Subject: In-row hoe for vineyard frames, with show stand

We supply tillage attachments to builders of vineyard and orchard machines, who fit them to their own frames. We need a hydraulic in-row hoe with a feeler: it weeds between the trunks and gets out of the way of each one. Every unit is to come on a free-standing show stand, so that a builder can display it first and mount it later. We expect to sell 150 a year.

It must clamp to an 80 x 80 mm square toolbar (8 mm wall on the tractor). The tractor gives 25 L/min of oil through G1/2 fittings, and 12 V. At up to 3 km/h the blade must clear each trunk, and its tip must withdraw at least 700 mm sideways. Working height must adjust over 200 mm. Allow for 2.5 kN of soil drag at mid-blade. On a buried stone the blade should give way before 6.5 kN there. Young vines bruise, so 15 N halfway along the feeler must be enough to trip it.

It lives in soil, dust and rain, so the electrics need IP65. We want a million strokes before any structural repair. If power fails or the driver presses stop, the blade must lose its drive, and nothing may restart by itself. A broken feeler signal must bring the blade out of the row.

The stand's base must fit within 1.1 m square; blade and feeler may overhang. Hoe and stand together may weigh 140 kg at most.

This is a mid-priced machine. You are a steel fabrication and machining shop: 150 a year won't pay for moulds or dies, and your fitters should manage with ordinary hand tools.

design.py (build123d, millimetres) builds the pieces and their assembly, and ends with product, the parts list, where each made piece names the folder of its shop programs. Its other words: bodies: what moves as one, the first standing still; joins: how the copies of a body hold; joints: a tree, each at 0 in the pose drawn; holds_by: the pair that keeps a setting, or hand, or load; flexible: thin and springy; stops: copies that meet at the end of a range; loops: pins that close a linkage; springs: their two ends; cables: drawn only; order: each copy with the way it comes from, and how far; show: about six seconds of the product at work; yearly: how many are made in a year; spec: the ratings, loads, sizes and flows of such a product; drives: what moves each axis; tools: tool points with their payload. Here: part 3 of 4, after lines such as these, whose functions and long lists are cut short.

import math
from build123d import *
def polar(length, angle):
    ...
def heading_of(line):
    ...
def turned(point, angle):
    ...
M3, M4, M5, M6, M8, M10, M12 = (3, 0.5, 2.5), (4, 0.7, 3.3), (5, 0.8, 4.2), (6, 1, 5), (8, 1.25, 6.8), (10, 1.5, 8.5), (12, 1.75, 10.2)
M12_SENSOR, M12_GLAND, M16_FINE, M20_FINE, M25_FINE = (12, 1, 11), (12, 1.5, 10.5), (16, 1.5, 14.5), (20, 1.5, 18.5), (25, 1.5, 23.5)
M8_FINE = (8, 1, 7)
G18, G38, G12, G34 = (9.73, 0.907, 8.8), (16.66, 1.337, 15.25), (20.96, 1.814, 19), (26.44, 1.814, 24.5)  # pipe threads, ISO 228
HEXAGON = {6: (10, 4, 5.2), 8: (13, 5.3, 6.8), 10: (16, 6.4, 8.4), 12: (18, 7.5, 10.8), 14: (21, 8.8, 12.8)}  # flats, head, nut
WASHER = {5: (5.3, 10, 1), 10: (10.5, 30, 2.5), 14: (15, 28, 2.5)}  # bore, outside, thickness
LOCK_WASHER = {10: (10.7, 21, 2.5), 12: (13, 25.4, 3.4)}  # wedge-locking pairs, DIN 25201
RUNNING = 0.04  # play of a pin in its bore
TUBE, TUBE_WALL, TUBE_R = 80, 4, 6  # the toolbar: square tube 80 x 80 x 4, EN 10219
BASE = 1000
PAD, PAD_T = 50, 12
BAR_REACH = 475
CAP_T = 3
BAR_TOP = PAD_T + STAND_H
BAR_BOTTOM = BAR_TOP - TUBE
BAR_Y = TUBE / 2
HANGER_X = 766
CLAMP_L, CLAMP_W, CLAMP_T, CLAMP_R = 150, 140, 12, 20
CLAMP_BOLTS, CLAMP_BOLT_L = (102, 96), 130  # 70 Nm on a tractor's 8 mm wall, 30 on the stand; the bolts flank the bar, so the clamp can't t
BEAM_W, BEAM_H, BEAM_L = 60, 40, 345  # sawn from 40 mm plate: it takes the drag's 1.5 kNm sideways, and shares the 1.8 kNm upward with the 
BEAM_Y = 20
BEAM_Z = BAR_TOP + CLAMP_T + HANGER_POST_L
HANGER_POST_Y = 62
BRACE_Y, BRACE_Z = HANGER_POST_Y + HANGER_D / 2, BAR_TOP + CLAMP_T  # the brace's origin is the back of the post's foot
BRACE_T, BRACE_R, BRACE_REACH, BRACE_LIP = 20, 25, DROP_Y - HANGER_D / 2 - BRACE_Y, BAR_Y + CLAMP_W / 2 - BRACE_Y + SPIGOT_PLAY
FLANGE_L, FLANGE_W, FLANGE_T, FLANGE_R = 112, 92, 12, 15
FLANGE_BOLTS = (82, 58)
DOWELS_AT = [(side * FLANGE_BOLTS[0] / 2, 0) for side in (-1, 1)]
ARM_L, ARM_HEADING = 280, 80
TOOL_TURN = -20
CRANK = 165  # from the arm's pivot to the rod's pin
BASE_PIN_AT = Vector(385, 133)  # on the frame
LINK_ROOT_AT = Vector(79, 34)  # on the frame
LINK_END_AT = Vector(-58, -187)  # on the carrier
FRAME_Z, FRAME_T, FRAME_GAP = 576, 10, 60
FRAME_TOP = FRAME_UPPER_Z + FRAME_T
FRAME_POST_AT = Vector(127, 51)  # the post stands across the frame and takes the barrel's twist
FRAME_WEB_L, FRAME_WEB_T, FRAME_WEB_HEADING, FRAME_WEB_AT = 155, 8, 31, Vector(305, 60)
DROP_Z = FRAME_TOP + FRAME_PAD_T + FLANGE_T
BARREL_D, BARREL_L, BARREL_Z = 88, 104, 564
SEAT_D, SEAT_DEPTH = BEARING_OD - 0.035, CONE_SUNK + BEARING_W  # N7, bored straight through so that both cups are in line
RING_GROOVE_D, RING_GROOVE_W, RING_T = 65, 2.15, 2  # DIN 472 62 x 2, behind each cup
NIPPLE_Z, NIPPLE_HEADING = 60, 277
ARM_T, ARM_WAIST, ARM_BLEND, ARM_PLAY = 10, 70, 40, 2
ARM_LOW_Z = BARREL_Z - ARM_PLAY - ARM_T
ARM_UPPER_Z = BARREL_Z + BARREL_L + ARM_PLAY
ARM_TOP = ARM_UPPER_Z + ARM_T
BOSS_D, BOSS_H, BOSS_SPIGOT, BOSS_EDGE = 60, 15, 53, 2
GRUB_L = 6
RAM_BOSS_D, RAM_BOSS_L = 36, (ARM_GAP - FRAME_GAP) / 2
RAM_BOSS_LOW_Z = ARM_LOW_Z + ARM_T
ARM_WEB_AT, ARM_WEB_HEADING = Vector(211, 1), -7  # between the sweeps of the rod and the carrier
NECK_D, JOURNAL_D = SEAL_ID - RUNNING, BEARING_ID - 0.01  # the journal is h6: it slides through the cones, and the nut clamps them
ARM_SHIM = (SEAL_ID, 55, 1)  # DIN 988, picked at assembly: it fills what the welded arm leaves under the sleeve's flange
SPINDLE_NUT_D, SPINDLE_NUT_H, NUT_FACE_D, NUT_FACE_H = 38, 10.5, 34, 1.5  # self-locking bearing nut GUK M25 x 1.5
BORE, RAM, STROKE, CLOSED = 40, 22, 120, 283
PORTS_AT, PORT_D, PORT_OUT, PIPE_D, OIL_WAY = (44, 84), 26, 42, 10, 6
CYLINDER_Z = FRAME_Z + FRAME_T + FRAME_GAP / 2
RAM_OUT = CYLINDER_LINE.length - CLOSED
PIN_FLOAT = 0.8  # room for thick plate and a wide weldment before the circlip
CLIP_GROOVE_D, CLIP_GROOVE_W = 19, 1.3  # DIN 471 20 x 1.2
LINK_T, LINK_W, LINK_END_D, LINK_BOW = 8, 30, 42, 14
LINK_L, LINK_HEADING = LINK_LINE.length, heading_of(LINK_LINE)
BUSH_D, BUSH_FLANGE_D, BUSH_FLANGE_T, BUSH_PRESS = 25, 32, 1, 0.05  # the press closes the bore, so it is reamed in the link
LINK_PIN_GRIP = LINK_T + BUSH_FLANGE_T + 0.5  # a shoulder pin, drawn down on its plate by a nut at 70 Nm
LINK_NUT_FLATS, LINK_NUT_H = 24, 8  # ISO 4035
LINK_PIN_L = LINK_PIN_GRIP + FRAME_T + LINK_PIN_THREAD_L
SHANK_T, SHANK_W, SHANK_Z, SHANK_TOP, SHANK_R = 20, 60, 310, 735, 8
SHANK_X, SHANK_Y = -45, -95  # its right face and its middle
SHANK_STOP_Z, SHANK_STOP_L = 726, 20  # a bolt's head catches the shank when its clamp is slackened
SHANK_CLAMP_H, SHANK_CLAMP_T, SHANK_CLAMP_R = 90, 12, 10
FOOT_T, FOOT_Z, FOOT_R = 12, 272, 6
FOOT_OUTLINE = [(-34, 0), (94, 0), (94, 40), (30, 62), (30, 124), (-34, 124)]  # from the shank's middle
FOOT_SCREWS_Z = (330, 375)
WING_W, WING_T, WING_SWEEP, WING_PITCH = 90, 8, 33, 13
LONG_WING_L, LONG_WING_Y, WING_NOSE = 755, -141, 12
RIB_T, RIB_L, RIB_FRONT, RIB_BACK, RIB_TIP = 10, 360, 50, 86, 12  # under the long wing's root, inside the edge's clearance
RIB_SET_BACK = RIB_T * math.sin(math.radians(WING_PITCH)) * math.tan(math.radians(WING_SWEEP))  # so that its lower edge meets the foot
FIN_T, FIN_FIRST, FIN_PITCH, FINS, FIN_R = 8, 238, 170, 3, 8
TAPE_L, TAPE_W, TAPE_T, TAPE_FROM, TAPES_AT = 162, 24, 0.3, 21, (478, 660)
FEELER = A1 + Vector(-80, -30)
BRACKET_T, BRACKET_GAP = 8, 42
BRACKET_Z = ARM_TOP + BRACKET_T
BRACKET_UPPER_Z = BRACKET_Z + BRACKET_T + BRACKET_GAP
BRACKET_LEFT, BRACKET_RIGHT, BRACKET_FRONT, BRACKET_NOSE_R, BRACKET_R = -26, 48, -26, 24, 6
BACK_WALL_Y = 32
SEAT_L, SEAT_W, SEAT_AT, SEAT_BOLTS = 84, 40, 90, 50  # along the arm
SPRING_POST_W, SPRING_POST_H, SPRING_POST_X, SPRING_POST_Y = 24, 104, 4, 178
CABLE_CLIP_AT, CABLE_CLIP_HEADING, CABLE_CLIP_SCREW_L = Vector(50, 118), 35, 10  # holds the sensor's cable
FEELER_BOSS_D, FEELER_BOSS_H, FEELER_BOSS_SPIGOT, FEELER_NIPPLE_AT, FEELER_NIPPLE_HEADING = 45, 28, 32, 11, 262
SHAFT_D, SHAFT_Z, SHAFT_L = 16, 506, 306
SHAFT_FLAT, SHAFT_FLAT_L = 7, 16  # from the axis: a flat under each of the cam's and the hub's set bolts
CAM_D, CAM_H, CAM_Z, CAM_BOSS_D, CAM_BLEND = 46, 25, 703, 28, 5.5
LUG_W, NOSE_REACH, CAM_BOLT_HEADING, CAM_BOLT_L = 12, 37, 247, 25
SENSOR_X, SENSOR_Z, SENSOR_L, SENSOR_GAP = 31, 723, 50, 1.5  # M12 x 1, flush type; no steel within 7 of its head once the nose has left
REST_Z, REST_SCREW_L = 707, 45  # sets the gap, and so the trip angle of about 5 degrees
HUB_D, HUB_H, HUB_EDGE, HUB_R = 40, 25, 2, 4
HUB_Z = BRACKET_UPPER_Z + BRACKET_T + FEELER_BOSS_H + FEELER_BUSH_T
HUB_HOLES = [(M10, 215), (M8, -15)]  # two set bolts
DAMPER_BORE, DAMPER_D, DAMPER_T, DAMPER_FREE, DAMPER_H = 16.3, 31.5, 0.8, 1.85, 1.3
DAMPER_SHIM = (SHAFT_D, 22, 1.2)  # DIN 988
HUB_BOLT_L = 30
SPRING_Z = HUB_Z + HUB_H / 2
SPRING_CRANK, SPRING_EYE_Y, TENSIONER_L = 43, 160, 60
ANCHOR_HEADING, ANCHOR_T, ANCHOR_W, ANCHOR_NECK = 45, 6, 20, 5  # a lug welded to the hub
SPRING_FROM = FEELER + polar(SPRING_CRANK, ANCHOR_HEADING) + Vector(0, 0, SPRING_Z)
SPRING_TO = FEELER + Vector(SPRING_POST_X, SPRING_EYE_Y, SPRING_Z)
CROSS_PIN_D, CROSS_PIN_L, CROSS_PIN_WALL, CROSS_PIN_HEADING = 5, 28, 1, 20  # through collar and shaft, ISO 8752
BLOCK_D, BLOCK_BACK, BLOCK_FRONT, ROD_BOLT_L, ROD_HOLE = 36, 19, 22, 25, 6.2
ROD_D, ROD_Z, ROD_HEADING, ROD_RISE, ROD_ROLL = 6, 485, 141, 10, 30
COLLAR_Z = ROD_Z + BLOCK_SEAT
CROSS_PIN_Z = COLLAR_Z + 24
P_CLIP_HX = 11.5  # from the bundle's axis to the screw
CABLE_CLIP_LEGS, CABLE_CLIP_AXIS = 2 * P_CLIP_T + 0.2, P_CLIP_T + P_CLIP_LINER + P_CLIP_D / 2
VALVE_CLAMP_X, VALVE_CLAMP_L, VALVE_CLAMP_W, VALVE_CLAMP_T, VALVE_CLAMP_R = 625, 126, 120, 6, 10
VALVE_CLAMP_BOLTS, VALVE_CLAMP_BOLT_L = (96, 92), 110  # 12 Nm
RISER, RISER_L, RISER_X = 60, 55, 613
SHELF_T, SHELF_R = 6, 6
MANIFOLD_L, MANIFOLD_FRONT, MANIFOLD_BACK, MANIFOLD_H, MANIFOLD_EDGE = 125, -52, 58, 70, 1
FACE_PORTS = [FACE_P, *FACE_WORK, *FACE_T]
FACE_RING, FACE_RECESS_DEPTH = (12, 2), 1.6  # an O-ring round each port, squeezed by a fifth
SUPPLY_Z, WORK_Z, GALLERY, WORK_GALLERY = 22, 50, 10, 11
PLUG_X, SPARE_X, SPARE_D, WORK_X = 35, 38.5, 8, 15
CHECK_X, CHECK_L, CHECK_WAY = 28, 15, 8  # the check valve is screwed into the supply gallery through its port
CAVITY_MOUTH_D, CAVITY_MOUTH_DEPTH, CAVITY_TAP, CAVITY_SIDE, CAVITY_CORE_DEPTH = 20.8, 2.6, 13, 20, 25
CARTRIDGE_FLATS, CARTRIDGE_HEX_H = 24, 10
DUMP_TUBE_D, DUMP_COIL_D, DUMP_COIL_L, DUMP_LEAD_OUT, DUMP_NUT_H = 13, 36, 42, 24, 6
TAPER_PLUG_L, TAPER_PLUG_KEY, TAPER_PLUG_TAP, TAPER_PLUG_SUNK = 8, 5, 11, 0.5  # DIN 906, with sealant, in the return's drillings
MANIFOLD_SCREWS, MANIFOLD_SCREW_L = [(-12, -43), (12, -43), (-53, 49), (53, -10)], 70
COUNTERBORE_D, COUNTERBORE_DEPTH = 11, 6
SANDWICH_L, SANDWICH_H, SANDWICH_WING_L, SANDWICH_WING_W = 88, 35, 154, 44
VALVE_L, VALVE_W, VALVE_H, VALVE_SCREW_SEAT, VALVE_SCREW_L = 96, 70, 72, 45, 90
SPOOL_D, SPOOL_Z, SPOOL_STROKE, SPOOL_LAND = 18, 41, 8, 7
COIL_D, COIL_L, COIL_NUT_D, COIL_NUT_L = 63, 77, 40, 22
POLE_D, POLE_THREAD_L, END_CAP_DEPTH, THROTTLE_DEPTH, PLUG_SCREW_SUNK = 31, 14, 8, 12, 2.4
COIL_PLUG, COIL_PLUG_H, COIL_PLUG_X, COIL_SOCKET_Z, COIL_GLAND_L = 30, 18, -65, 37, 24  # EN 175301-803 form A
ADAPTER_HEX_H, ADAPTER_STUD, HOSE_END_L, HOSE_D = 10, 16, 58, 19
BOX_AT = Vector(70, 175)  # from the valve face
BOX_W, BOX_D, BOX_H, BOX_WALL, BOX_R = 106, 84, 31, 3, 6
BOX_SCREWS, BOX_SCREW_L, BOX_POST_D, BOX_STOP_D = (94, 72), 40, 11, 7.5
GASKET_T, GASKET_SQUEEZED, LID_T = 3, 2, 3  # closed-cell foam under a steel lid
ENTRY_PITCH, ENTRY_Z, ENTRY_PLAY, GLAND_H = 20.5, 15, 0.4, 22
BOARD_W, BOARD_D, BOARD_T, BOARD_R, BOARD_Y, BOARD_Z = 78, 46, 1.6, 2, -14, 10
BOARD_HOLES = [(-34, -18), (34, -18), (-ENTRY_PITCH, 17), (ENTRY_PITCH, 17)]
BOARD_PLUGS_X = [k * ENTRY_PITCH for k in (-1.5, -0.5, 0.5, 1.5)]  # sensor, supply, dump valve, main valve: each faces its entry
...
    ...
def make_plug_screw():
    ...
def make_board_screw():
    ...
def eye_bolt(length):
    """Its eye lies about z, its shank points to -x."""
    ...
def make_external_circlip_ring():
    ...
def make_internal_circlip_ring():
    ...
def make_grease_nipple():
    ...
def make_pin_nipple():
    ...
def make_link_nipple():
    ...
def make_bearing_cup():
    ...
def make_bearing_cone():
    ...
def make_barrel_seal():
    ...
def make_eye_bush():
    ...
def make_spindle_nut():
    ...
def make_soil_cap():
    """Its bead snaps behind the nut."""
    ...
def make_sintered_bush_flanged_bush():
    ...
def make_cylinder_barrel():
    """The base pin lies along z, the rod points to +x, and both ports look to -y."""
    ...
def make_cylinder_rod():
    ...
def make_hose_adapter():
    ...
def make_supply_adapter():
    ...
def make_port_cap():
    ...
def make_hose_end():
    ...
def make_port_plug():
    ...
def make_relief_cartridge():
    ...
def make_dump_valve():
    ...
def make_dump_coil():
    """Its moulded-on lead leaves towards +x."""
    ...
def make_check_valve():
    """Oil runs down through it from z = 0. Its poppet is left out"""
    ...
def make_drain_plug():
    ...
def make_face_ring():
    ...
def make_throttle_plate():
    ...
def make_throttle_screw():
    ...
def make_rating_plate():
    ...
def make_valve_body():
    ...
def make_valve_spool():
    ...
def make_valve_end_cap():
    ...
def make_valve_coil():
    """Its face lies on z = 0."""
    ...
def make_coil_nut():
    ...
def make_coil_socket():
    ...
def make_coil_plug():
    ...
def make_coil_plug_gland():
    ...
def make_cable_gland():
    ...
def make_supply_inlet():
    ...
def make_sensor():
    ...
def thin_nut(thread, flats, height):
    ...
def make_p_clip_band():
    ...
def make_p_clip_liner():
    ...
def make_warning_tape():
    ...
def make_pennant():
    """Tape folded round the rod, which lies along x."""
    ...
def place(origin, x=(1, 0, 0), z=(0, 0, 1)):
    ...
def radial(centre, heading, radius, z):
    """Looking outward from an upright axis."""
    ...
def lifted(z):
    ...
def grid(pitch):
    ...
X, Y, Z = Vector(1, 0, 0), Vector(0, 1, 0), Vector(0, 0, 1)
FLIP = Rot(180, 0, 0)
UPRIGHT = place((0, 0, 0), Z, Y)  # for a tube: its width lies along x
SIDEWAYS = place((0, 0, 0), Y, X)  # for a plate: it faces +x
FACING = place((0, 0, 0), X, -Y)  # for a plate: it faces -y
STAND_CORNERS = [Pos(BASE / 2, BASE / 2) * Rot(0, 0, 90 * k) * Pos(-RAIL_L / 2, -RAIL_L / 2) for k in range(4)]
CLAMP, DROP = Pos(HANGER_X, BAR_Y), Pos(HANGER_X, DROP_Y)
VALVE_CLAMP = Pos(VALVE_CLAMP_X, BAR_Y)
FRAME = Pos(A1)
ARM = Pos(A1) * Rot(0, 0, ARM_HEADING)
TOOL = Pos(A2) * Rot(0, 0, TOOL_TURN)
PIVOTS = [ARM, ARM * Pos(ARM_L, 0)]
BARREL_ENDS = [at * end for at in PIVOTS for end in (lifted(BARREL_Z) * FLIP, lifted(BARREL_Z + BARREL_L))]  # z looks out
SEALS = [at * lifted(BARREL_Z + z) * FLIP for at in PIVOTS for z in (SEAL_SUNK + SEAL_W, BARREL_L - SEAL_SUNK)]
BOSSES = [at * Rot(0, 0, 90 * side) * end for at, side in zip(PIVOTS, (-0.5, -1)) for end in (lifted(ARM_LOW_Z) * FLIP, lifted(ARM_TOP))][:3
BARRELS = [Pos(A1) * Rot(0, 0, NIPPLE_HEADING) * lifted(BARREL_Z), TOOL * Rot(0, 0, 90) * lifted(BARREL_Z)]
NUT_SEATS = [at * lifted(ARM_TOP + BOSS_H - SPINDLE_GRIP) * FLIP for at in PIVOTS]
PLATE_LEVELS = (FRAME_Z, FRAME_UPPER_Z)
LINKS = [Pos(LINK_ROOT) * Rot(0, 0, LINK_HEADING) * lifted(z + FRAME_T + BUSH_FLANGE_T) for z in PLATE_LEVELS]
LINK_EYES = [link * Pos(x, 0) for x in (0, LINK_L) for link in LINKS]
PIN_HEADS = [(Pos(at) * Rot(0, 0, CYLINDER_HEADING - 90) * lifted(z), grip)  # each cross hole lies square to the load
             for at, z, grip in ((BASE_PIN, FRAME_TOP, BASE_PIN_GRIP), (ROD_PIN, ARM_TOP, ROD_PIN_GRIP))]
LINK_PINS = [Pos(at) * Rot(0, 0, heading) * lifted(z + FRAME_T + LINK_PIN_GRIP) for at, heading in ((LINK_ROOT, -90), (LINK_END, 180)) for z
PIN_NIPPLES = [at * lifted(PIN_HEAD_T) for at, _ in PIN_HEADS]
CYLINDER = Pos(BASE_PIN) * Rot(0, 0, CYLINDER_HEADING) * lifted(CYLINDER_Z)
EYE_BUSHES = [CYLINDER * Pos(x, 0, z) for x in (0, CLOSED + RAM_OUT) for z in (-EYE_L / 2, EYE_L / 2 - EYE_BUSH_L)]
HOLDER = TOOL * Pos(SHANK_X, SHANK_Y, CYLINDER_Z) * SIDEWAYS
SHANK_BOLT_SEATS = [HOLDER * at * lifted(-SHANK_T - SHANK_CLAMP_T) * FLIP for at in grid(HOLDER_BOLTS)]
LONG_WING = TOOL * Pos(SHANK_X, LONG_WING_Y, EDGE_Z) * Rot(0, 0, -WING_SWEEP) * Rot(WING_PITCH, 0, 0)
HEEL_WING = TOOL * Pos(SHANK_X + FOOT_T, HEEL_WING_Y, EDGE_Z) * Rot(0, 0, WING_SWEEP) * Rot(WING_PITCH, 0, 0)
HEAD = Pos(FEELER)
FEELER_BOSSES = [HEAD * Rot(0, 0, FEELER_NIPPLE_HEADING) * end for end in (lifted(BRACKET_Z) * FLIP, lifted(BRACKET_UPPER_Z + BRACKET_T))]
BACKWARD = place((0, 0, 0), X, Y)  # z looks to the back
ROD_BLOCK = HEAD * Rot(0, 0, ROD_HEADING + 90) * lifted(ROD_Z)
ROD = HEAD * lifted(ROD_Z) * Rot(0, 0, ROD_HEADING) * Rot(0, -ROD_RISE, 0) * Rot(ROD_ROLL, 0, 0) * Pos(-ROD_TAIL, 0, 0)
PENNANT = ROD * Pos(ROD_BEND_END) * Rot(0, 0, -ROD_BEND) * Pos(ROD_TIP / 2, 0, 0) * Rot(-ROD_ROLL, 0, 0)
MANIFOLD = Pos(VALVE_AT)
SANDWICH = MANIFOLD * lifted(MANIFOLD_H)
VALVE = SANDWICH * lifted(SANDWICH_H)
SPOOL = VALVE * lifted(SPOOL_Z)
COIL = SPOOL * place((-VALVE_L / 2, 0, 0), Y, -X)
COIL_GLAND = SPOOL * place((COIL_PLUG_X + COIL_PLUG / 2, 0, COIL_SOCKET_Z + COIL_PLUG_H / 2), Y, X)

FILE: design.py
SUPPLY_PORTS = [MANIFOLD * place(SUPPLY_AT, Y, X), MANIFOLD * place(RETURN_AT, Y, -X)]
DRAIN_PORTS = [MANIFOLD * place(at, Y, outward) for at, outward in zip(DRAINS_AT, (X, -Z))]
DUMP_COIL = MANIFOLD * Pos(DUMP_AT) * BACKWARD * lifted(CARTRIDGE_HEX_H)
HOSE_PORTS = [*[MANIFOLD * place((x, MANIFOLD_BACK, WORK_Z), Z, Y) for x in (-WORK_X, WORK_X)],
              *[CYLINDER * place((x, -PORT_OUT, 0), Z, -Y) for x in reversed(PORTS_AT)]]
CAP_SEAT = lifted(ADAPTER_HEX_H + ADAPTER_STUD - 10)
BOX = MANIFOLD * Pos(BOX_AT)
BOARD = BOX * Pos(0, BOARD_Y, BOARD_Z)
ENTRY_SEATS = [BOX * Pos(x, BOX_D / 2, ENTRY_Z) * BACKWARD for _, x in ENTRIES]
GLAND_SEATS = [at for at, (thread, _) in zip(ENTRY_SEATS, ENTRIES) if thread == M12_GLAND]
SENSOR = HEAD * Pos(SENSOR_X, LUG_W / 2 + SENSOR_GAP, SENSOR_Z) * BACKWARD
WALL_BACK = BACK_WALL_Y + BRACKET_T
CABLE_CLIP = HEAD * Pos(CABLE_CLIP_AT) * Rot(0, 0, CABLE_CLIP_HEADING - 90) * lifted(BRACKET_Z + BRACKET_T)
CABLE_CLIP_SEAT = CABLE_CLIP * Pos(P_CLIP_HX, 0, CABLE_CLIP_LEGS)

if __name__ == "__main__":
    base_rail, stand_pad, clamp_plate, dowel = make_base_rail(), make_stand_pad(), make_clamp_plate(), make_dowel()
    frame_plate, barrel, arm_boss, ram_boss = make_frame_plate(), make_barrel(), make_arm_boss(), make_ram_boss()
    sleeve, spacer, spindle_nut, soil_cap = make_spindle_sleeve(), make_bearing_spacer(), make_spindle_nut(), make_soil_cap()
    cup, cone, seal, nipple, grub = make_bearing_cup(), make_bearing_cone(), make_barrel_seal(), make_grease_nipple(), make_grub_screw()
    guide_link, link_bush, link_pin, circlip = make_guide_link(), make_link_bush(), make_link_pin(), make_external_circlip_ring()
    link_nut, link_nipple = thin_nut(M16_FINE, LINK_NUT_FLATS, LINK_NUT_H), make_link_nipple()
    carrier_plate, blade_fin, tape, blade_screw = make_carrier_plate(), make_fin(), make_warning_tape(), make_blade_screw()
    feeler_boss, feeler_bush, valve_clamp_plate = make_feeler_boss(), make_sintered_bush_flanged_bush(), make_valve_clamp_plate()
    hose_adapter, hose_end, supply_adapter, port_cap, port_plug = make_hose_adapter(), make_hose_end(), make_supply_adapter(), make_port_cap(), make_port_plug()
    throttle_screw, gland, board_screw, face_ring = make_throttle_screw(), make_cable_gland(), make_board_screw(), make_face_ring()
    gland_nut, bore_circlip, arm_shim, eye_bush = thin_nut(M12_GLAND, 15, 2.8), make_internal_circlip_ring(), shim(*ARM_SHIM), make_eye_bush()
    pin_nipple, relief_cartridge, drain_plug, rating_plate = make_pin_nipple(), make_relief_cartridge(), make_drain_plug(), make_rating_plate()
    clamp_bolt, valve_clamp_bolt, flange_bolt, shank_bolt = hex_bolt(14, CLAMP_BOLT_L), hex_bolt(10, VALVE_CLAMP_BOLT_L), hex_bolt(12, 30), hex_bolt(12, 50)
    bracket_bolt, set_bolt, locknut_10, locknut_14, nut_6 = hex_bolt(10, 30), hex_bolt(10, ROD_BOLT_L), nut(10, 3), nut(14, 4.2), nut(6)
    washer_10, washer_14, lock_washer_10, lock_washer_12 = washer(*WASHER[10]), washer(*WASHER[14]), washer(*LOCK_WASHER[10]), washer(*LOCK_WASHER[12])
    manifold_screw, valve_screw, box_screw = cap_screw(6, MANIFOLD_SCREW_L), cap_screw(6, VALVE_SCREW_L), cap_screw(4, BOX_SCREW_L)
    assembly = Compound(children=[
        *[at * lifted(PAD_T + TUBE / 2) * base_rail for at in STAND_CORNERS],  # Base rail
        *[at * stand_pad for at in STAND_CORNERS],  # Stand pad
        place((BASE - TUBE / 2, BAR_Y, PAD_T + TUBE), Z, -Y) * make_stand_post(),  # Stand post-1
        place((BASE - BAR_REACH + CAP_T, BAR_Y, BAR_TOP - TUBE / 2), X, Y) * make_toolbar(),  # Toolbar-1
        Pos(BASE - BAR_REACH, BAR_Y, BAR_TOP - TUBE / 2) * SIDEWAYS * make_toolbar_cap(),  # Toolbar cap-1

        *[CLAMP * lifted(z) * clamp_plate for z in (BAR_TOP, BAR_BOTTOM - CLAMP_T)],  # Clamp plate
        *[CLAMP * at * lifted(BAR_BOTTOM - CLAMP_T) * FLIP * clamp_bolt for at in grid(CLAMP_BOLTS)],  # Clamp bolt
        *[CLAMP * at * lifted(BAR_TOP + CLAMP_T) * washer_14 for at in grid(CLAMP_BOLTS)],  # Clamp washer
        *[CLAMP * at * lifted(BAR_TOP + CLAMP_T + WASHER[14][2]) * locknut_14 for at in grid(CLAMP_BOLTS)],  # Clamp nut
        Pos(HANGER_X, HANGER_POST_Y, BAR_TOP + CLAMP_T) * UPRIGHT * make_hanger_post(),  # Hanger post-1
        place((HANGER_X, BEAM_Y, BEAM_Z + BEAM_H / 2), Y) * make_hanger_beam(),  # Hanger beam-1
        DROP * lifted(DROP_Z) * UPRIGHT * make_drop_post(),  # Drop post-1
        Pos(HANGER_X - BRACE_T / 2, BRACE_Y, BRACE_Z) * SIDEWAYS * make_hanger_brace(),  # Hanger brace-1
        DROP * lifted(DROP_Z - FLANGE_T) * make_hanger_flange(),  # Hanger flange-1
        *[DROP * at * lifted(DROP_Z) * lock_washer_12 for at in grid(FLANGE_BOLTS)],  # Flange washer
        *[DROP * at * lifted(DROP_Z + LOCK_WASHER[12][2]) * flange_bolt for at in grid(FLANGE_BOLTS)],  # Flange bolt

        *[FRAME * lifted(z) * frame_plate for z in PLATE_LEVELS],  # Frame plate
        FRAME * Pos(FRAME_POST_AT) * lifted(FRAME_Z + FRAME_T) * UPRIGHT * make_frame_post(),  # Frame post-1
        FRAME * Pos(FRAME_WEB_AT) * Rot(0, 0, FRAME_WEB_HEADING) * Pos(0, FRAME_WEB_T / 2, CYLINDER_Z) * FACING * make_frame_web(),  # Frame web-1
        DROP * lifted(FRAME_TOP) * make_frame_pad(),  # Frame pad-1
        *[DROP * Pos(*at, FRAME_TOP) * dowel for at in DOWELS_AT],  # Dowel
        *[at * barrel for at in BARRELS],  # Barrel
        *[at * radial((0, 0), 0, BARREL_D / 2, NIPPLE_Z) * nipple for at in BARRELS],  # Grease nipple
        *[end * lifted(-SEAT_DEPTH - RING_T) * bore_circlip for end in BARREL_ENDS],  # Bore circlip
        *[end * lifted(-SEAT_DEPTH) * cup for end in BARREL_ENDS],  # Bearing cup
        *[end * lifted(-SEAT_DEPTH) * cone for end in BARREL_ENDS],  # Bearing cone
        *[at * seal for at in SEALS],  # Barrel seal
        *[at * lifted(BARREL_Z + SEAT_DEPTH) * spacer for at in PIVOTS],  # Bearing spacer

        ARM * lifted(ARM_LOW_Z) * make_lower_arm_plate(),  # Lower arm plate-1
        ARM * lifted(ARM_UPPER_Z) * make_upper_arm_plate(),  # Upper arm plate-1

        ARM * Pos(ARM_WEB_AT) * Rot(0, 0, ARM_WEB_HEADING) * lifted(ARM_LOW_Z + ARM_T) * UPRIGHT * make_arm_web(),  # Arm web-1
        *[at * arm_boss for at in BOSSES],  # Arm boss
        *[at * radial((0, 0), 0, NECK_D / 2 + GRUB_L, BOSS_H / 2) * grub for at in BOSSES],  # Grub screw
        *[ARM * Pos(CRANK, 0, z) * ram_boss for z in (RAM_BOSS_LOW_Z, ARM_UPPER_Z - RAM_BOSS_L)],  # Ram boss
        PIVOTS[0] * lifted(ARM_TOP + BOSS_H) * make_arm_spindle(),  # Arm spindle-1
        PIVOTS[1] * lifted(ARM_TOP) * make_blade_spindle(),  # Blade spindle-1
        *[at * lifted(ARM_LOW_Z - BOSS_H - ARM_SHIM[2]) * arm_shim for at in PIVOTS],  # Arm shim
        *[at * lifted(ARM_LOW_Z - BOSS_H - ARM_SHIM[2]) * sleeve for at in PIVOTS],  # Spindle sleeve
        *[at * spindle_nut for at in NUT_SEATS],  # Spindle nut
        *[at * soil_cap for at in NUT_SEATS],  # Soil cap

        CYLINDER * make_cylinder_barrel(),  # Cylinder barrel-1
        CYLINDER * Pos(RAM_OUT, 0) * make_cylinder_rod(),  # Cylinder rod-1
        *[at * eye_bush for at in EYE_BUSHES],  # Eye bush
        PIN_HEADS[0][0] * make_base_pin(),  # Base pin-1
        PIN_HEADS[1][0] * make_rod_pin(),  # Rod pin-1
        *[at * link_pin for at in LINK_PINS],  # Link pin
        *[at * lifted(-LINK_PIN_GRIP - FRAME_T) * FLIP * link_nut for at in LINK_PINS],  # Link pin nut
        *[at * lifted(-LINK_PIN_L) * FLIP * link_nipple for at in LINK_PINS],  # Link nipple
        *[at * pin_nipple for at in PIN_NIPPLES],  # Pin nipple
        *[at * lifted(-grip - PIN_FLOAT - CLIP_GROOVE_W) * circlip for at, grip in PIN_HEADS],  # Circlip
        *[at * guide_link for at in LINKS],  # Guide link
        *[at * link_bush for at in LINK_EYES],  # Link bush

        *[TOOL * lifted(z) * carrier_plate for z in PLATE_LEVELS],  # Carrier plate
        HOLDER * make_shank_holder(),  # Shank holder-1
        HOLDER * lifted(-SHANK_T - SHANK_CLAMP_T) * make_shank_clamp(),  # Shank clamp-1
        *[at * lock_washer_12 for at in SHANK_BOLT_SEATS],  # Shank washer
        *[at * lifted(LOCK_WASHER[12][2]) * shank_bolt for at in SHANK_BOLT_SEATS],  # Shank bolt
        TOOL * Pos(SHANK_X - SHANK_T, SHANK_Y, SHANK_Z) * SIDEWAYS * make_shank(),  # Shank-1
        TOOL * Pos(SHANK_X - SHANK_T, SHANK_Y, SHANK_STOP_Z) * SIDEWAYS * FLIP * hex_bolt(8, SHANK_STOP_L),  # Shank stop-1
        TOOL * Pos(SHANK_X, SHANK_Y, FOOT_Z) * SIDEWAYS * make_blade_foot(),  # Blade foot-1
        *[TOOL * Pos(SHANK_X + FOOT_T, SHANK_Y, z) * SIDEWAYS * blade_screw for z in FOOT_SCREWS_Z],  # Blade screw
        LONG_WING * make_long_wing(),  # Long wing-1
        LONG_WING * Pos(-RIB_SET_BACK, 0, -RIB_T) * make_wing_rib(),  # Wing rib-1
        HEEL_WING * make_heel_wing(),  # Heel wing-1
        *[LONG_WING * Pos(-FIN_FIRST - k * FIN_PITCH - FIN_T, 0, WING_T) * SIDEWAYS * blade_fin for k in range(FINS)],  # Fin
        LONG_WING * Pos(-LONG_WING_L, 0, WING_T) * SIDEWAYS * make_tip_fin(),  # Tip fin-1
        *[LONG_WING * Pos(-x, TAPE_FROM, WING_T) * tape for x in TAPES_AT],  # Warning tape

        ARM * Pos(SEAT_AT, 0, ARM_TOP) * make_feeler_seat(),  # Feeler seat-1
        HEAD * lifted(BRACKET_Z) * make_feeler_base_plate(),  # Feeler base plate-1
        HEAD * lifted(BRACKET_UPPER_Z) * make_feeler_top_plate(),  # Feeler top plate-1
        HEAD * Pos(BRACKET_RIGHT - BRACKET_T, BRACKET_FRONT, BRACKET_Z + BRACKET_T) * SIDEWAYS * make_feeler_side_wall(),  # Feeler side wall-1
        HEAD * Pos(BRACKET_LEFT, WALL_BACK, BRACKET_Z + BRACKET_T) * FACING * make_feeler_back_wall(),  # Feeler back wall-1
        HEAD * Pos(SPRING_POST_X, SPRING_POST_Y + BRACKET_T, BRACKET_Z + BRACKET_T) * FACING * make_spring_post(),  # Spring post-1
        *[HEAD * Pos(at) * lifted(BRACKET_Z + BRACKET_T) * lock_washer_10 for at in SEAT_HOLES],  # Bracket washer
        *[HEAD * Pos(at) * lifted(BRACKET_Z + BRACKET_T + LOCK_WASHER[10][2]) * bracket_bolt for at in SEAT_HOLES],  # Bracket bolt
        *[at * feeler_boss for at in FEELER_BOSSES],  # Feeler boss
        *[at * radial((0, 0), 0, FEELER_BOSS_D / 2, FEELER_NIPPLE_AT) * nipple for at in FEELER_BOSSES],  # Grease nipple
        *[at * end * feeler_bush for at in FEELER_BOSSES for end in (lifted(FEELER_BOSS_H), lifted(-BRACKET_T) * FLIP)],  # Feeler bush
        SENSOR * make_sensor(),  # Sensor-1
        HEAD * Pos(SENSOR_X, WALL_BACK, SENSOR_Z) * BACKWARD * thin_nut(M12_SENSOR, 15, 2.5),  # Sensor nut-1
        CABLE_CLIP * make_p_clip_band(),  # Cable clip-1
        CABLE_CLIP * make_p_clip_liner(),  # Cable clip liner-1
        CABLE_CLIP_SEAT * washer(*WASHER[5]),  # Clip washer-1
        CABLE_CLIP_SEAT * lifted(WASHER[5][2]) * cap_screw(5, CABLE_CLIP_SCREW_L),  # Clip screw-1
        HEAD * Pos(SENSOR_X, LUG_W / 2 + REST_SCREW_L, REST_Z) * BACKWARD * hex_bolt(6, REST_SCREW_L),  # Rest screw-1
        HEAD * Pos(SENSOR_X, WALL_BACK, REST_Z) * BACKWARD * nut_6,  # Small nut-1
        Pos(SPRING_TO) * Rot(0, 0, -90) * eye_bolt(TENSIONER_L),  # Spring tensioner-1
        *[HEAD * Pos(SPRING_POST_X, y, SPRING_Z) * way * nut_6 for y, way in ((SPRING_POST_Y, FACING), (SPRING_POST_Y + BRACKET_T, BACKWARD))],  # Small nut
        HEAD * lifted(SHAFT_Z) * make_feeler_shaft(),  # Feeler shaft-1
        HEAD * lifted(CAM_Z) * make_feeler_cam(),  # Feeler cam-1
        radial(FEELER, CAM_BOLT_HEADING, SHAFT_FLAT + CAM_BOLT_L, CAM_Z + CAM_H / 2) * hex_bolt(8, CAM_BOLT_L),  # Cam bolt-1
        radial(FEELER, CAM_BOLT_HEADING, CAM_D / 2, CAM_Z + CAM_H / 2) * thin_nut(M8, 13, 4),  # Cam bolt nut-1
        HEAD * lifted(HUB_Z) * shim(*DAMPER_SHIM),  # Damper shim-1
        HEAD * lifted(HUB_Z + DAMPER_SHIM[2]) * make_damper_spring(),  # Damper spring-1
        HEAD * lifted(HUB_Z) * make_spring_hub(),  # Spring hub-1
        radial(FEELER, HUB_HOLES[0][1], SHAFT_FLAT + ROD_BOLT_L, SPRING_Z) * set_bolt,  # Set bolt-1
        radial(FEELER, HUB_HOLES[0][1], HUB_D / 2, SPRING_Z) * nut(10),  # Set bolt nut-1
        radial(FEELER, HUB_HOLES[1][1], (SHAFT_D - RUNNING) / 2 + HUB_BOLT_L, SPRING_Z) * hex_bolt(8, HUB_BOLT_L),  # Hub bolt-1
        radial(FEELER, HUB_HOLES[1][1], HUB_D / 2, SPRING_Z) * nut(8),  # Hub bolt nut-1
        HEAD * Rot(0, 0, ANCHOR_HEADING) * lifted(SPRING_Z - ANCHOR_T / 2) * make_spring_anchor(),  # Spring anchor-1
        place(SPRING_FROM, Z, SPRING_TO - SPRING_FROM) * make_feeler_spring(),  # Feeler spring-1
        HEAD * lifted(COLLAR_Z) * make_rod_collar(),  # Rod collar-1
        radial(FEELER, CROSS_PIN_HEADING, CROSS_PIN_L / 2, CROSS_PIN_Z) * make_cross_pin(),  # Cross pin-1
        ROD_BLOCK * make_rod_block(),  # Rod block-1
        ROD_BLOCK * Pos(ROD_D / 2 + ROD_BOLT_L, 0) * SIDEWAYS * set_bolt,  # Set bolt-2
        ROD_BLOCK * Pos(BLOCK_FRONT, 0) * SIDEWAYS * thin_nut(M10, 16, 5),  # Rod bolt nut-1
        ROD * make_feeler_rod(),  # Feeler rod-1
        PENNANT * make_pennant(),  # Pennant-1

        *[VALVE_CLAMP * lifted(z) * valve_clamp_plate for z in (BAR_TOP, BAR_BOTTOM - VALVE_CLAMP_T)],  # Valve clamp plate
        *[VALVE_CLAMP * at * lifted(BAR_BOTTOM - VALVE_CLAMP_T) * FLIP * valve_clamp_bolt for at in grid(VALVE_CLAMP_BOLTS)],  # Valve clamp bolt
        *[VALVE_CLAMP * at * lifted(BAR_TOP + VALVE_CLAMP_T) * washer_10 for at in grid(VALVE_CLAMP_BOLTS)],  # Valve clamp washer
        *[VALVE_CLAMP * at * lifted(BAR_TOP + VALVE_CLAMP_T + WASHER[10][2]) * locknut_10 for at in grid(VALVE_CLAMP_BOLTS)],  # Valve clamp nut
        Pos(RISER_X, BAR_Y, BAR_TOP + VALVE_CLAMP_T) * UPRIGHT * make_valve_riser(),  # Valve riser-1
        MANIFOLD * lifted(-SHELF_T) * make_valve_shelf(),  # Valve shelf-1
        MANIFOLD * make_manifold(),  # Manifold-1
        *[SANDWICH * Pos(*at, -COUNTERBORE_DEPTH) * manifold_screw for at in MANIFOLD_SCREWS],  # Manifold screw
        *[MANIFOLD * place((x, MANIFOLD_FRONT, SUPPLY_Z), Z, -Y) * port_plug for x in (-PLUG_X, PLUG_X)],  # Port plug
        *[at * supply_adapter for at in SUPPLY_PORTS],  # Supply adapter
        *[at * CAP_SEAT * port_cap for at in SUPPLY_PORTS],  # Port cap
        SUPPLY_PORTS[0] * lifted(-CHECK_DEPTH) * make_check_valve(),  # Check valve-1
        *[at * lifted(-TAPER_PLUG_SUNK) * drain_plug for at in DRAIN_PORTS],  # Drain plug
        MANIFOLD * Pos(RELIEF_AT) * BACKWARD * relief_cartridge,  # Relief cartridge-1
        MANIFOLD * Pos(SHOCK_AT) * SIDEWAYS * relief_cartridge,  # Shock cartridge-1
        MANIFOLD * Pos(DUMP_AT) * BACKWARD * make_dump_valve(),  # Dump valve-1
        DUMP_COIL * make_dump_coil(),  # Dump coil-1
        DUMP_COIL * lifted(DUMP_COIL_L) * thin_nut(M12_SENSOR, 17, DUMP_NUT_H),  # Dump coil nut-1
        *[at * hose_adapter for at in HOSE_PORTS],  # Hose adapter
        *[at * CAP_SEAT * hose_end for at in HOSE_PORTS],  # Hose end
        *[face * Pos(*at, FACE_RECESS_DEPTH / 2) * face_ring for face in (SANDWICH, VALVE) for at in FACE_PORTS],  # Face ring
        SANDWICH * make_throttle_plate(),  # Throttle plate-1
        *[SANDWICH * place(way * SANDWICH_WING_L / 2 + Z * SANDWICH_H / 2, Y, way) * throttle_screw for way in (-X, X)],  # Throttle screw
        SANDWICH * Pos(0, -VALVE_W / 2, SANDWICH_H / 2) * FACING * rating_plate,  # Rating plate-1
        VALVE * make_valve_body(),  # Valve body-1
        VALVE * lifted(VALVE_H) * rating_plate,  # Valve nameplate-1
        SPOOL * Pos(-SPOOL_STROKE / 2, 0) * make_valve_spool(),  # Valve spool-1
        SPOOL * Pos(VALVE_L / 2, 0) * SIDEWAYS * make_valve_end_cap(),  # Valve end cap-1
        COIL * make_valve_coil(),  # Valve coil-1
        COIL * lifted(COIL_L) * make_coil_nut(),  # Coil nut-1
        SPOOL * Pos(COIL_PLUG_X, 0) * make_coil_socket(),  # Coil socket-1
        SPOOL * Pos(COIL_PLUG_X, 0, COIL_SOCKET_Z) * make_coil_plug(),  # Coil plug-1
        SPOOL * Pos(COIL_PLUG_X, 0, COIL_SOCKET_Z + COIL_PLUG_H - PLUG_SCREW_SUNK) * make_plug_screw(),  # Plug screw-1
        COIL_GLAND * make_coil_plug_gland(),  # Coil plug gland-1
        *[VALVE * Pos(*at, VALVE_SCREW_SEAT) * valve_screw for at in FACE_BOLTS_AT],  # Valve screw

        BOX * make_driver_box(),  # Driver box-1
        BOARD * make_driver_board(),  # Driver board-1
        *[BOARD * Pos(*at, BOARD_T) * board_screw for at in BOARD_HOLES],  # Board screw
        *[at * gland for at in GLAND_SEATS],  # Cable gland
        *[at * lifted(-BOX_WALL) * FLIP * gland_nut for at in GLAND_SEATS],  # Gland nut
        ENTRY_SEATS[1] * make_supply_inlet(),  # Supply inlet-1
        ENTRY_SEATS[1] * lifted(-BOX_WALL) * FLIP * thin_nut(M16_FINE, 19, 3),  # Inlet nut-1
        BOX * lifted(BOX_H - GASKET_SQUEEZED) * make_box_gasket(),  # Box gasket-1
        BOX * lifted(BOX_H) * make_box_lid(),  # Box lid-1
        *[BOX * at * lifted(BOX_H + LID_T) * box_screw for at in grid(BOX_SCREWS)],  # Box screw
    ])


# ================================================================ product
GREY, GREEN, BLACK, BLUE, ZINC = "#3f4551 paint", "#86bb12 paint", "#1d1e22 paint", "#1767b0 paint", "zinc steel"
S235, S355, C45, ALLOY = "mild steel S235", "structural steel S355", "steel C45", "alloy steel 42CrMo4"
S460, S690 = "structural steel S460", "structural steel S690"  # for what a stone would bend in S355


def made(material, finish, *names):
    return {name: {"folder": name.lower().replace(" ", "_"), "material": material, "finish": finish} for name in names}


def bought(name, material, finish, grams, *threads):
    return {"bought": name, "material": material, "finish": finish, "grams": grams, **({"threads": list(threads)} if threads else {})}


def male(thread, start, end):
    return {"male": True, "d": thread[0], "pitch": thread[1], "from": start, "to": end}


def female(thread, start, end):
    return {**male(thread, start, end), "male": False}


def z_at(z):
    return [0, 0, z]


def n(name, *numbers):
    return [f"{name}-{k}" for k in numbers or (1,)]


def each(*names):
    return [f"{name}-1" for name in names]


def joined(how, piece, others):
    return [[piece, other, how] for other in others]


def point(location, *own):
    return list((location * Pos(*own or (0, 0, 0))).position)


def way(location, own=Z):
    return list((location * Pos(own)).position - location.position)


def put(copies, direction=Z, travel=150):
    return {"put": copies if isinstance(copies, list) else [copies], "from": list(direction), "travel": travel}


def led(copy, *moves):
    return {"put": [copy], "path": [list(move) for move in moves]}


def group(name, first, *steps):
    return {"group": name, "steps": [{"put": first if isinstance(first, list) else [first]}, *steps]}


def hinge(name, on, moves, at, z, **more):
    return {"name": name, "type": "hinge", "on": on, "moves": moves, "at": [at.X, at.Y, z], "axis": [0, 0, 1], **more}


def loop(first, second, at, z):
    return {"between": [first, second], "at": [at.X, at.Y, z], "axis": [0, 0, 1]}


def corner(a, b, opposite):
    """A triangle's angle between its sides a and b."""
    return math.degrees(math.acos((a ** 2 + b ** 2 - opposite ** 2) / (2 * a * b)))


def arm_swing(stroke):
    return heading_of(BASE_PIN_AT) + corner(CRANK, BASE_PIN_AT.length, CLOSED + stroke) - ARM_HEADING


def blade_pivot(swing):
    to_root = LINK_ROOT_AT - polar(ARM_L, ARM_HEADING + swing)
    return heading_of(to_root) - corner(to_root.length, LINK_END_AT.length, LINK_L) - heading_of(LINK_END_AT) - TOOL_TURN - swing


def link_swing(swing):
    tool_turn = TOOL_TURN + swing + blade_pivot(swing)
    return heading_of(polar(ARM_L, ARM_HEADING + swing) + turned(LINK_END_AT, tool_turn) - LINK_ROOT_AT) - LINK_HEADING


def with_nut(name, bolt, lock, outward):
    """A set bolt goes in with its jam nut run on."""
    return [group(name, bolt, put(lock, -outward, 30)), put(f"@{name}", outward, 40)]


def barrel_steps(k):
    """Greases and closes barrel k; the circlips shut the spacer in."""
    low, high = 2 * k - 1, 2 * k
    return [put(n("Bore circlip", low), -Z, 60), put(n("Bearing spacer", k), Z, 120), put(n("Bore circlip", high), Z, 60),
            put(n("Bearing cup", low) + n("Bearing cone", low), -Z, 60), put(n("Barrel seal", low), -Z, 40),
            put(n("Bearing cup", high) + n("Bearing cone", high), Z, 60), put(n("Barrel seal", high), Z, 40),
            put(n("Grease nipple", k), way(BARRELS[k - 1], X), 30)]


def spindle_steps(k):
    """The sleeve backs the lower cone while the spindle slides in."""
    return [put(n("Arm shim", k), -Z, 30), put(n("Spindle sleeve", k), -Z, 70), put(SPINDLES[k - 1], Z, 200), put(n("Spindle nut", k), -Z, 40),
            *[put(n("Grub screw", i), way(BOSSES[i - 1], X), 15) for i in (2 * k - 1, 2 * k) if i <= len(BOSSES)], put(n("Soil cap", k), -Z, 40)]


def link_pin_steps(low, side):
    """The lower pin is set in from the side, and its key comes straight down through the upper pin's hole."""
    return [led(f"Link pin-{low}", Z * 32, side * 80), put(f"Link pin nut-{low}", -Z, 15),
            put(f"Link pin-{low + 1}", Z, 35), led(f"Link pin nut-{low + 1}", -Z * 15, side * 80),
            put(f"Link nipple-{low}", -Z, 10), led(f"Link nipple-{low + 1}", -Z * 10, side * 80)]


def into_box(k):
    """The end of a cable: through gland k to its plug on the board."""
    return [["stand", at, FORTH] for at in (point(ENTRY_SEATS[k], 0, 0, GLAND_H), point(ENTRY_SEATS[k], 0, 0, -8), point(BOARD_PLUGS[k]))]


FOUR = (1, 2, 3, 4)
SPINDLES = each("Arm spindle", "Blade spindle")
PINS = each("Base pin", "Rod pin")
CYLINDER_NAME = "hydraulic cylinder 40/22 x 120, double-acting, cushioned at both ends, cross tubes bored 23 H7, 180 bar"
VALVE_NAME = "solenoid valve 4/2, spring return, ISO 4401-05, 315 bar, coil 12 V 36 W"
THROTTLE_NAME = "double throttle-check sandwich valve, ISO 4401-05, 315 bar"
DUMP_NAME = "solenoid cartridge valve 2/2, normally open, M20 x 1.5, nose inlet, NBR O-rings, 40 L/min, 250 bar, coil 12 V 18 W with lead, IP67"
PLUG_NAME = "valve plug EN 175301-803 form A, 10 A, IP65"
CLIP_NAME = "P-clip 5 mm, band 12 wide, rubber-lined steel, M5"
BEARING_NAME = "taper roller bearing 32007, 35 x 62 x 18"
CLAMP_GAP = HANGER_X - CLAMP_L / 2 - VALVE_CLAMP_X - VALVE_CLAMP_L / 2
CLAMP_FREE = BASE - TUBE - HANGER_X - CLAMP_L / 2
RAM_IN, RAM_FULL = -RAM_OUT, STROKE - RAM_OUT
SWING = [arm_swing(0), arm_swing(STROKE)]
PIVOT = [blade_pivot(swing) for swing in SWING]  # on top of the swing: the blade turns 61 degrees in all
LINK_SWING = [link_swing(swing) for swing in SWING]
SHANK_DOWN = SHANK_STOP_Z - HEXAGON[8][0] / math.sqrt(3) - CYLINDER_Z - SHANK_CLAMP_H / 2
SHANK_UP = FRAME_Z - FOOT_Z - FOOT_OUTLINE[-1][1]
PRESSURE, SHOCK, SURGE = 12, 13.5, 16  # N/mm2: the relief's setting, the shock valve's, and what the walls are rated for
SOIL_DRAG = 2500  # N at mid-blade; the cylinder pushes back 4900, and the blade yields to a stone from 5500
PISTON_AREA = math.pi * BORE ** 2 / 4
LINK_Z = [z + FRAME_T + BUSH_FLANGE_T + LINK_T / 2 for z in PLATE_LEVELS]
HOSE_TIPS = [at * CAP_SEAT * lifted(HOSE_END_L) for at in HOSE_PORTS]
BOARD_PLUGS = [BOARD * Pos(x, BOARD_D / 2 - 8, BOARD_T + 3) for x in BOARD_PLUGS_X]
CARTRIDGE_THREAD = male(M20_FINE, z_at(1 - CAVITY_TAP), z_at(-CAVITY_MOUTH_DEPTH))
BACK, FORTH = [0, 1, 0], [0, -1, 0]

product = {
    "name": "Feeler-tripped hydraulic in-row hoe on a show stand",
    "yearly": 150,
    "pieces": {
        **made(S235, GREY, "Stand pad", "Toolbar cap", "Valve riser", "Valve shelf"),
        **made(S355, GREY, "Base rail", "Stand post", "Toolbar", "Valve clamp plate"),
        **made(S460, GREY, "Clamp plate", "Hanger post", "Hanger beam", "Drop post", "Hanger brace", "Hanger flange"),
        **made(S355, GREEN, "Frame plate", "Frame post", "Frame web", "Frame pad", "Barrel", "Lower arm plate", "Upper arm plate", "Arm web",
               "Arm boss", "Ram boss", "Shank holder"),
        **made(S690, GREEN, "Carrier plate"),
        **made(ALLOY, GREEN, "Arm spindle", "Blade spindle"),
        **made(C45, GREEN, "Spindle sleeve"),
        **made(S355, "oiled steel", "Bearing spacer"),
        **made(C45, ZINC, "Base pin", "Rod pin", "Link pin"),
        **made(S355, BLACK, "Guide link", "Shank clamp"),
        **made("phosphor bronze", "bronze", "Link bush"),
        **made(ALLOY, "#2c2f37 paint", "Shank"),
        **made(ALLOY, "#4d5565 paint", "Blade foot", "Long wing", "Wing rib", "Heel wing", "Fin", "Tip fin"),
        **made(S235, BLACK, "Feeler seat", "Feeler base plate", "Feeler top plate", "Feeler side wall", "Feeler back wall", "Spring post",
               "Feeler boss", "Spring hub", "Spring anchor", "Rod collar", "Rod block", "Box lid"),
        **made(C45, "blackened steel", "Feeler shaft"),
        **made(C45, BLACK, "Feeler cam"),
        **made("spring steel", "#352b2a paint", "Feeler rod"),
        **made("spring steel", ZINC, "Feeler spring"),
        **made("aluminium 6061-T6", "aluminium", "Manifold"),
        **made("PA12", "black plastic", "Driver box"),
        **made("foam", "black rubber", "Box gasket"),  # closed-cell EPDM
        **made("FR4", "green", "Driver board"),
        # Bolts are class 8.8, the blade's screws 10.9. Screws in steel or aluminium without a lock nut or lock washer take thread locker
        **{name: {"bought": size} for name, size in {
            "Clamp bolt": "ISO4017 M14x130", "Clamp washer": "ISO7089 M14", "Clamp nut": "ISO7040 M14",
            "Valve clamp bolt": "ISO4017 M10x110", "Valve clamp nut": "ISO7040 M10",
            "Flange bolt": "ISO4017 M12x30", "Shank bolt": "ISO4017 M12x50", "Shank stop": "ISO4017 M8x20", "Link pin nut": "ISO4035 M16x1.5",
            "Blade screw": "ISO10642 M12x30", "Grub screw": "ISO4026 M6x6", "Bracket bolt": "ISO4017 M10x30",
            "Rest screw": "ISO4017 M6x45", "Small nut": "ISO4032 M6", "Cam bolt": "ISO4017 M8x25", "Cam bolt nut": "ISO4035 M8",
            "Set bolt": "ISO4017 M10x25", "Set bolt nut": "ISO4032 M10", "Rod bolt nut": "ISO4035 M10",
            "Hub bolt": "ISO4017 M8x30", "Hub bolt nut": "ISO4032 M8", "Clip screw": "ISO4762 M5x10", "Clip washer": "ISO7089 M5",
            "Manifold screw": "ISO4762 M6x70", "Valve screw": "ISO4762 M6x90", "Plug screw": "ISO7045 M3x20",
            "Box screw": "ISO4762 M4x40", "Board screw": "TAPPING 2.9x9.5", "Cable gland": "GLAND M12"}.items()},
        **{name: bought("wedge-locking washer pair M12, 13 x 25.4 x 3.4, DIN 25201", ZINC, ZINC, 9) for name in ("Flange washer", "Shank washer")},
        "Bracket washer": bought("wedge-locking washer pair M10, 10.7 x 21 x 2.5, DIN 25201", ZINC, ZINC, 5),
        "Valve clamp washer": bought("large or penny washer ISO7093 M10, 30 x 2.5, zinc steel", "mild steel", ZINC, 12.17),
        "Dowel": bought("hardened dowel pin 12 m6 x 40, steel, ISO 8734", "hardened steel, 60 HRC", "ground steel", 35.51),
        "Cross pin": bought("slotted spring pin ISO 8752 5 x 28, heavy duty, 17.54 kN", "spring steel", "oiled spring steel", 2.567),
        "Damper spring": bought(f"disc spring DIN 2093 C, 31.5 x 16.3 x 0.8, free height {DAMPER_FREE}, 690 N", "spring steel 51CrV4",
                                ZINC, 3.6) | {"flexible": True},
        "Damper shim": bought("shim ring 16 x 22 x 1.2, hardened steel, DIN 988", "hardened steel", "steel", 1.7),
        "Arm shim": bought("shim ring 45 x 55 x 1, steel, DIN 988", "steel strip, cold rolled", "steel", 6),
        "Face ring": {"bought": "ORING 12x2", "material": "rubber NBR"},

        "Cable clip": bought(CLIP_NAME, ZINC, ZINC, 4.2),
        "Cable clip liner": bought(CLIP_NAME, "rubber", "black rubber", 0.6) | {"flexible": True},
        "Circlip": bought("shaft circlip DIN 471 20 x 1.2, groove 19 x 1.3", "spring steel", "blackened spring steel", 1.308) | {"flexible": True},
        "Bore circlip": bought("bore circlip DIN 472 62 x 2, groove 65 x 2.15", "spring steel", "blackened spring steel", 12.008) | {"flexible": True},
        "Grease nipple": bought("grease nipple M6, DIN 71412 A, straight", ZINC, ZINC, 3.1, male(M6, z_at(-5.5), z_at(0))),
        "Pin nipple": bought("grease nipple M8x1, DIN 71412 C, 90 degrees", ZINC, ZINC, 9.1, male(M8_FINE, z_at(-5.5), z_at(0))),
        "Link nipple": bought("funnel grease nipple M8x1, DIN 3405 A, straight", ZINC, ZINC, 3.4, male(M8_FINE, z_at(-5.5), z_at(0))),
        "Spring tensioner": bought("eye bolt DIN 444 M6 x 60, class 8.8", ZINC, ZINC, 18, male(M6, [-TENSIONER_L, 0, 0], [-10, 0, 0])),
        "Bearing cup": bought(BEARING_NAME, "bearing steel 100Cr6", "ground steel", 76),
        "Bearing cone": bought(BEARING_NAME, "bearing steel 100Cr6", "ground steel", 148),
        "Barrel seal": bought("rotary shaft seal 45 x 62 x 8, type AS, nbr", "rubber NBR", "black rubber", 25),
        "Spindle nut": bought("self-locking bearing nut GUK M25 x 1.5", ZINC, ZINC, 40, female(M25_FINE, z_at(0), z_at(SPINDLE_NUT_H))),
        "Soil cap": bought("snap-on protective cap 38 x 17", "LDPE", "#86bb12 plastic", 4.5),
        "Feeler bush": bought("flanged sintered bush 16 x 22 x 16, flange 28 x 3", "sintered bronze SINT-A50, oil-soaked", "bronze", 23.58),
        "Eye bush": bought("wrapped bronze bush 20 x 23 x 25 with grease pockets, ISO 3547", "phosphor bronze", "bronze", 21),
        "Cylinder barrel": bought(CYLINDER_NAME, "steel", "#121214 paint", 2300, *[female(G38, [x, -PORT_OUT, 0], [x, 14 - PORT_OUT, 0]) for x in PORTS_AT]),
        "Cylinder rod": bought(CYLINDER_NAME, "steel, hard chromed", "chrome", 1150),
        "Hose adapter": bought("hydraulic double nipple G3/8 with captive NBR seal, 400 bar", ZINC, ZINC, 50, male(G38, z_at(-11), z_at(0)),
                               male(G38, z_at(12), z_at(26))),
        "Hose end": bought("crimped hydraulic hose end DN10, G3/8 swivel nut, 330 bar", ZINC, ZINC, 113, female(G38, z_at(0), z_at(10))),
        "Supply adapter": bought("hydraulic double nipple G1/2 with captive NBR seal, 400 bar", ZINC, "#59606e paint", 80,
                                 male(G12, z_at(-13), z_at(0)), male(G12, z_at(12), z_at(26))),
        "Port cap": bought("hydraulic blanking cap G1/2", ZINC, "#59606e paint", 60, female(G12, z_at(0), z_at(10))),
        "Port plug": bought("hexagon port plug G3/4 with captive NBR seal, 400 bar", ZINC, ZINC, 120, male(G34, z_at(-14), z_at(0))),
        **{name: bought(f"pressure relief cartridge M20 x 1.5, nose inlet, NBR O-rings, {flow} L/min, set to {10 * setting:g} bar", ZINC, ZINC, 150, CARTRIDGE_THREAD)
           for name, flow, setting in (("Relief cartridge", 40, PRESSURE), ("Shock cartridge", 60, SHOCK))},
        "Dump valve": bought(DUMP_NAME, "steel", ZINC, 130, CARTRIDGE_THREAD,
                             male(M12_SENSOR, z_at(CARTRIDGE_HEX_H + DUMP_COIL_L - 1), z_at(CARTRIDGE_HEX_H + DUMP_COIL_L + DUMP_NUT_H + 2))),
        "Dump coil": bought(DUMP_NAME, "steel and copper", "black plastic", 190),
        "Dump coil nut": bought(DUMP_NAME, "steel", ZINC, 6, female(M12_SENSOR, z_at(0), z_at(DUMP_NUT_H))),
        "Check valve": bought("screw-in check valve G3/8, 50 L/min, 500 bar, spring opens at 10 bar", "steel", "steel", 16, male(G38, z_at(-CHECK_L), z_at(0))),
        "Drain plug": bought("taper screw plug DIN906 R1/8, steel, hexagon socket 5", S235, "blackened steel", 3.6, male(G18, z_at(-TAPER_PLUG_L), z_at(0))),
        "Throttle plate": bought(THROTTLE_NAME, "cast iron", BLUE, 1700,
                                 *[female(M16_FINE, [s * SANDWICH_WING_L / 2, 0, SANDWICH_H / 2],
                                          [s * (SANDWICH_WING_L / 2 - THROTTLE_DEPTH - 2), 0, SANDWICH_H / 2]) for s in (-1, 1)]),
        "Throttle screw": bought(THROTTLE_NAME, "steel", "blackened steel", 32, male(M16_FINE, z_at(-THROTTLE_DEPTH), z_at(0))),
        "Rating plate": bought(THROTTLE_NAME, "aluminium", BLACK, 2),
        "Valve body": bought(VALVE_NAME, "cast iron", BLUE, 2900, female(M20_FINE, [VALVE_L / 2, 0, SPOOL_Z], [VALVE_L / 2 - END_CAP_DEPTH - 1, 0, SPOOL_Z]),
                             male(M25_FINE, [1 - VALVE_L / 2 - COIL_L, 0, SPOOL_Z], [-VALVE_L / 2 - COIL_L - POLE_THREAD_L, 0, SPOOL_Z])),
        "Valve nameplate": bought(VALVE_NAME, "aluminium", BLACK, 2),
        "Valve spool": bought(VALVE_NAME, "hardened steel", "ground steel", 70),
        "Valve end cap": bought(VALVE_NAME, "steel", ZINC, 48, male(M20_FINE, z_at(-END_CAP_DEPTH), z_at(0))),
        "Valve coil": bought(VALVE_NAME, "steel and copper", "bright zinc steel", 900),
        "Coil nut": bought(VALVE_NAME, "PA6-GF30", "black plastic", 23, female(M25_FINE, z_at(0), z_at(POLE_THREAD_L + 2))),
        "Coil socket": bought(VALVE_NAME, "PA6-GF30", "black plastic", 10, female(M3, z_at(COIL_SOCKET_Z), z_at(COIL_SOCKET_Z - 5))),
        "Coil plug": bought(PLUG_NAME, "PA6", "#e9e9e4 plastic", 18),
        "Coil plug gland": bought(PLUG_NAME, "PA6", "black plastic", 4),
        "Supply inlet": bought("sealed panel connector M12 T-coded, 3 pins, 63 V 12 A, IP67", "brass, nickel plated", "nickel",
                               20, male(M16_FINE, z_at(-9), z_at(0))),
        "Sensor": bought("inductive sensor M12 x 1, flush-mountable, extended range 4 mm, PNP normally open, 10-30 V, IP67", "brass, nickel plated", "nickel",
                         25, male(M12_SENSOR, z_at(0), z_at(SENSOR_L))),
        "Sensor nut": bought("hex lock nut M12x1, 15 across flats, 2.5 high", "brass, nickel plated", "nickel", 2, female(M12_SENSOR, z_at(0), z_at(2.5))),
        "Gland nut": bought("hex lock nut M12x1.5, 15 across flats, 2.8 high", "brass, nickel plated", "nickel", 2, female(M12_GLAND, z_at(0), z_at(2.8))),
        "Inlet nut": bought("hex lock nut M16x1.5, 19 across flats, 3 high", "brass, nickel plated", "nickel", 3, female(M16_FINE, z_at(0), z_at(3))),
        "Warning tape": bought("self-adhesive warning tape, 24 mm", "PVC", "#ee3d5c plastic", 1.5),
        "Pennant": bought("self-adhesive marking tape, 24 mm", "PVC", "#d8434f plastic", 1),
    },
    "bodies": {
        "stand": each("Toolbar"),
        "spool": each("Valve spool"),
        "frame": [*n("Clamp plate", 1, 2), *n("Clamp bolt", *FOUR), *n("Clamp washer", *FOUR), *n("Clamp nut", *FOUR), *n("Dowel", 1, 2),
                  *n("Flange washer", *FOUR), *n("Flange bolt", *FOUR), *n("Frame plate", 1, 2), *n("Bore circlip", 1, 2),
                  *n("Bearing cup", 1, 2), *n("Barrel seal", 1, 2), *n("Link pin", 1, 2), *n("Link pin nut", 1, 2), *n("Link nipple", 1, 2),
                  *each("Hanger post", "Hanger beam", "Drop post", "Hanger brace", "Hanger flange", "Frame post", "Frame web", "Frame pad", "Barrel",
                        "Grease nipple", "Base pin", "Pin nipple", "Circlip")],
        "arm": [*n("Arm boss", 1, 2, 3), *n("Grub screw", 1, 2, 3), *n("Ram boss", 1, 2), *SPINDLES, *n("Spindle sleeve", 1, 2),
                *n("Spindle nut", 1, 2), *n("Soil cap", 1, 2), *n("Bearing cone", *FOUR), *n("Bearing spacer", 1, 2), *n("Pin nipple", 2),
                *n("Arm shim", 1, 2), *n("Circlip", 2), *n("Bracket washer", 1, 2), *n("Bracket bolt", 1, 2), *n("Feeler boss", 1, 2),
                *n("Grease nipple", 3, 4), *n("Feeler bush", *FOUR), *n("Small nut", 1, 2, 3),
                *each("Lower arm plate", "Upper arm plate", "Arm web", "Rod pin", "Feeler seat", "Feeler base plate", "Feeler top plate",
                      "Feeler side wall", "Feeler back wall", "Spring post", "Sensor", "Sensor nut", "Rest screw", "Spring tensioner",
                      "Feeler spring", "Cable clip", "Cable clip liner", "Clip washer", "Clip screw")],
        "carrier": [*n("Barrel", 2), *n("Grease nipple", 2), *n("Bore circlip", 3, 4), *n("Bearing cup", 3, 4), *n("Barrel seal", 3, 4),
                    *n("Carrier plate", 1, 2), *n("Link pin", 3, 4), *n("Link pin nut", 3, 4), *n("Link nipple", 3, 4),
                    *n("Shank washer", *FOUR), *n("Shank bolt", *FOUR), *each("Shank holder", "Shank clamp")],
        "blade": [*n("Blade screw", 1, 2), *n("Fin", 1, 2, 3), *n("Warning tape", 1, 2),
                  *each("Shank", "Shank stop", "Blade foot", "Long wing", "Wing rib", "Heel wing", "Tip fin")],
        "lower link": [*n("Guide link", 1), *n("Link bush", 1, 3)],
        "upper link": [*n("Guide link", 2), *n("Link bush", 2, 4)],
        "cylinder": [*n("Cylinder barrel"), *n("Eye bush", 1, 2), *n("Hose adapter", 3, 4), *n("Hose end", 3, 4)],
        "rod": [*n("Cylinder rod"), *n("Eye bush", 3, 4)],
        "feeler": [*n("Set bolt", 1, 2), *each("Damper shim", "Damper spring", "Cross pin"),
                   *each("Feeler shaft", "Feeler cam", "Cam bolt", "Cam bolt nut", "Spring hub", "Set bolt nut", "Hub bolt", "Hub bolt nut",
                         "Spring anchor", "Rod collar", "Rod block", "Rod bolt nut", "Feeler rod", "Pennant")],
    },
    "joins": [  # all welds are MAG
        *[[f"Base rail-{k}", f"Base rail-{k % 4 + 1}", "weld"] for k in FOUR],
        *[[f"Stand pad-{k}", f"Base rail-{k}", "weld"] for k in FOUR],
        *joined("weld", "Stand post-1", [*n("Base rail", 1, 2), "Toolbar-1"]),
        *joined("weld", "Toolbar-1", each("Toolbar cap")),
        *joined("weld", "Valve riser-1", each("Valve clamp plate", "Valve shelf")),
        *joined("weld", "Hanger post-1", each("Clamp plate", "Hanger beam")),
        *joined("weld", "Hanger beam-1", each("Drop post")),
        *joined("weld", "Hanger brace-1", each("Hanger post", "Hanger beam", "Clamp plate", "Drop post")),
        *joined("weld", "Drop post-1", each("Hanger flange")),
        *[join for k in (1, 2) for join in joined("weld", f"Frame plate-{k}", each("Frame post", "Frame web", "Barrel"))],
        *joined("weld", "Frame plate-2", each("Frame pad")),  # round its window and rim, with a gap beside each thread
        # The arm's web and the shank's holder are bevelled and welded through, with no bead on the face that the shank lies on
        *joined("weld", "Lower arm plate-1", [*n("Arm boss", 1, 3), "Ram boss-1", "Arm web-1"]),
        *joined("weld", "Upper arm plate-1", ["Arm boss-2", "Ram boss-2", "Arm web-1"]),
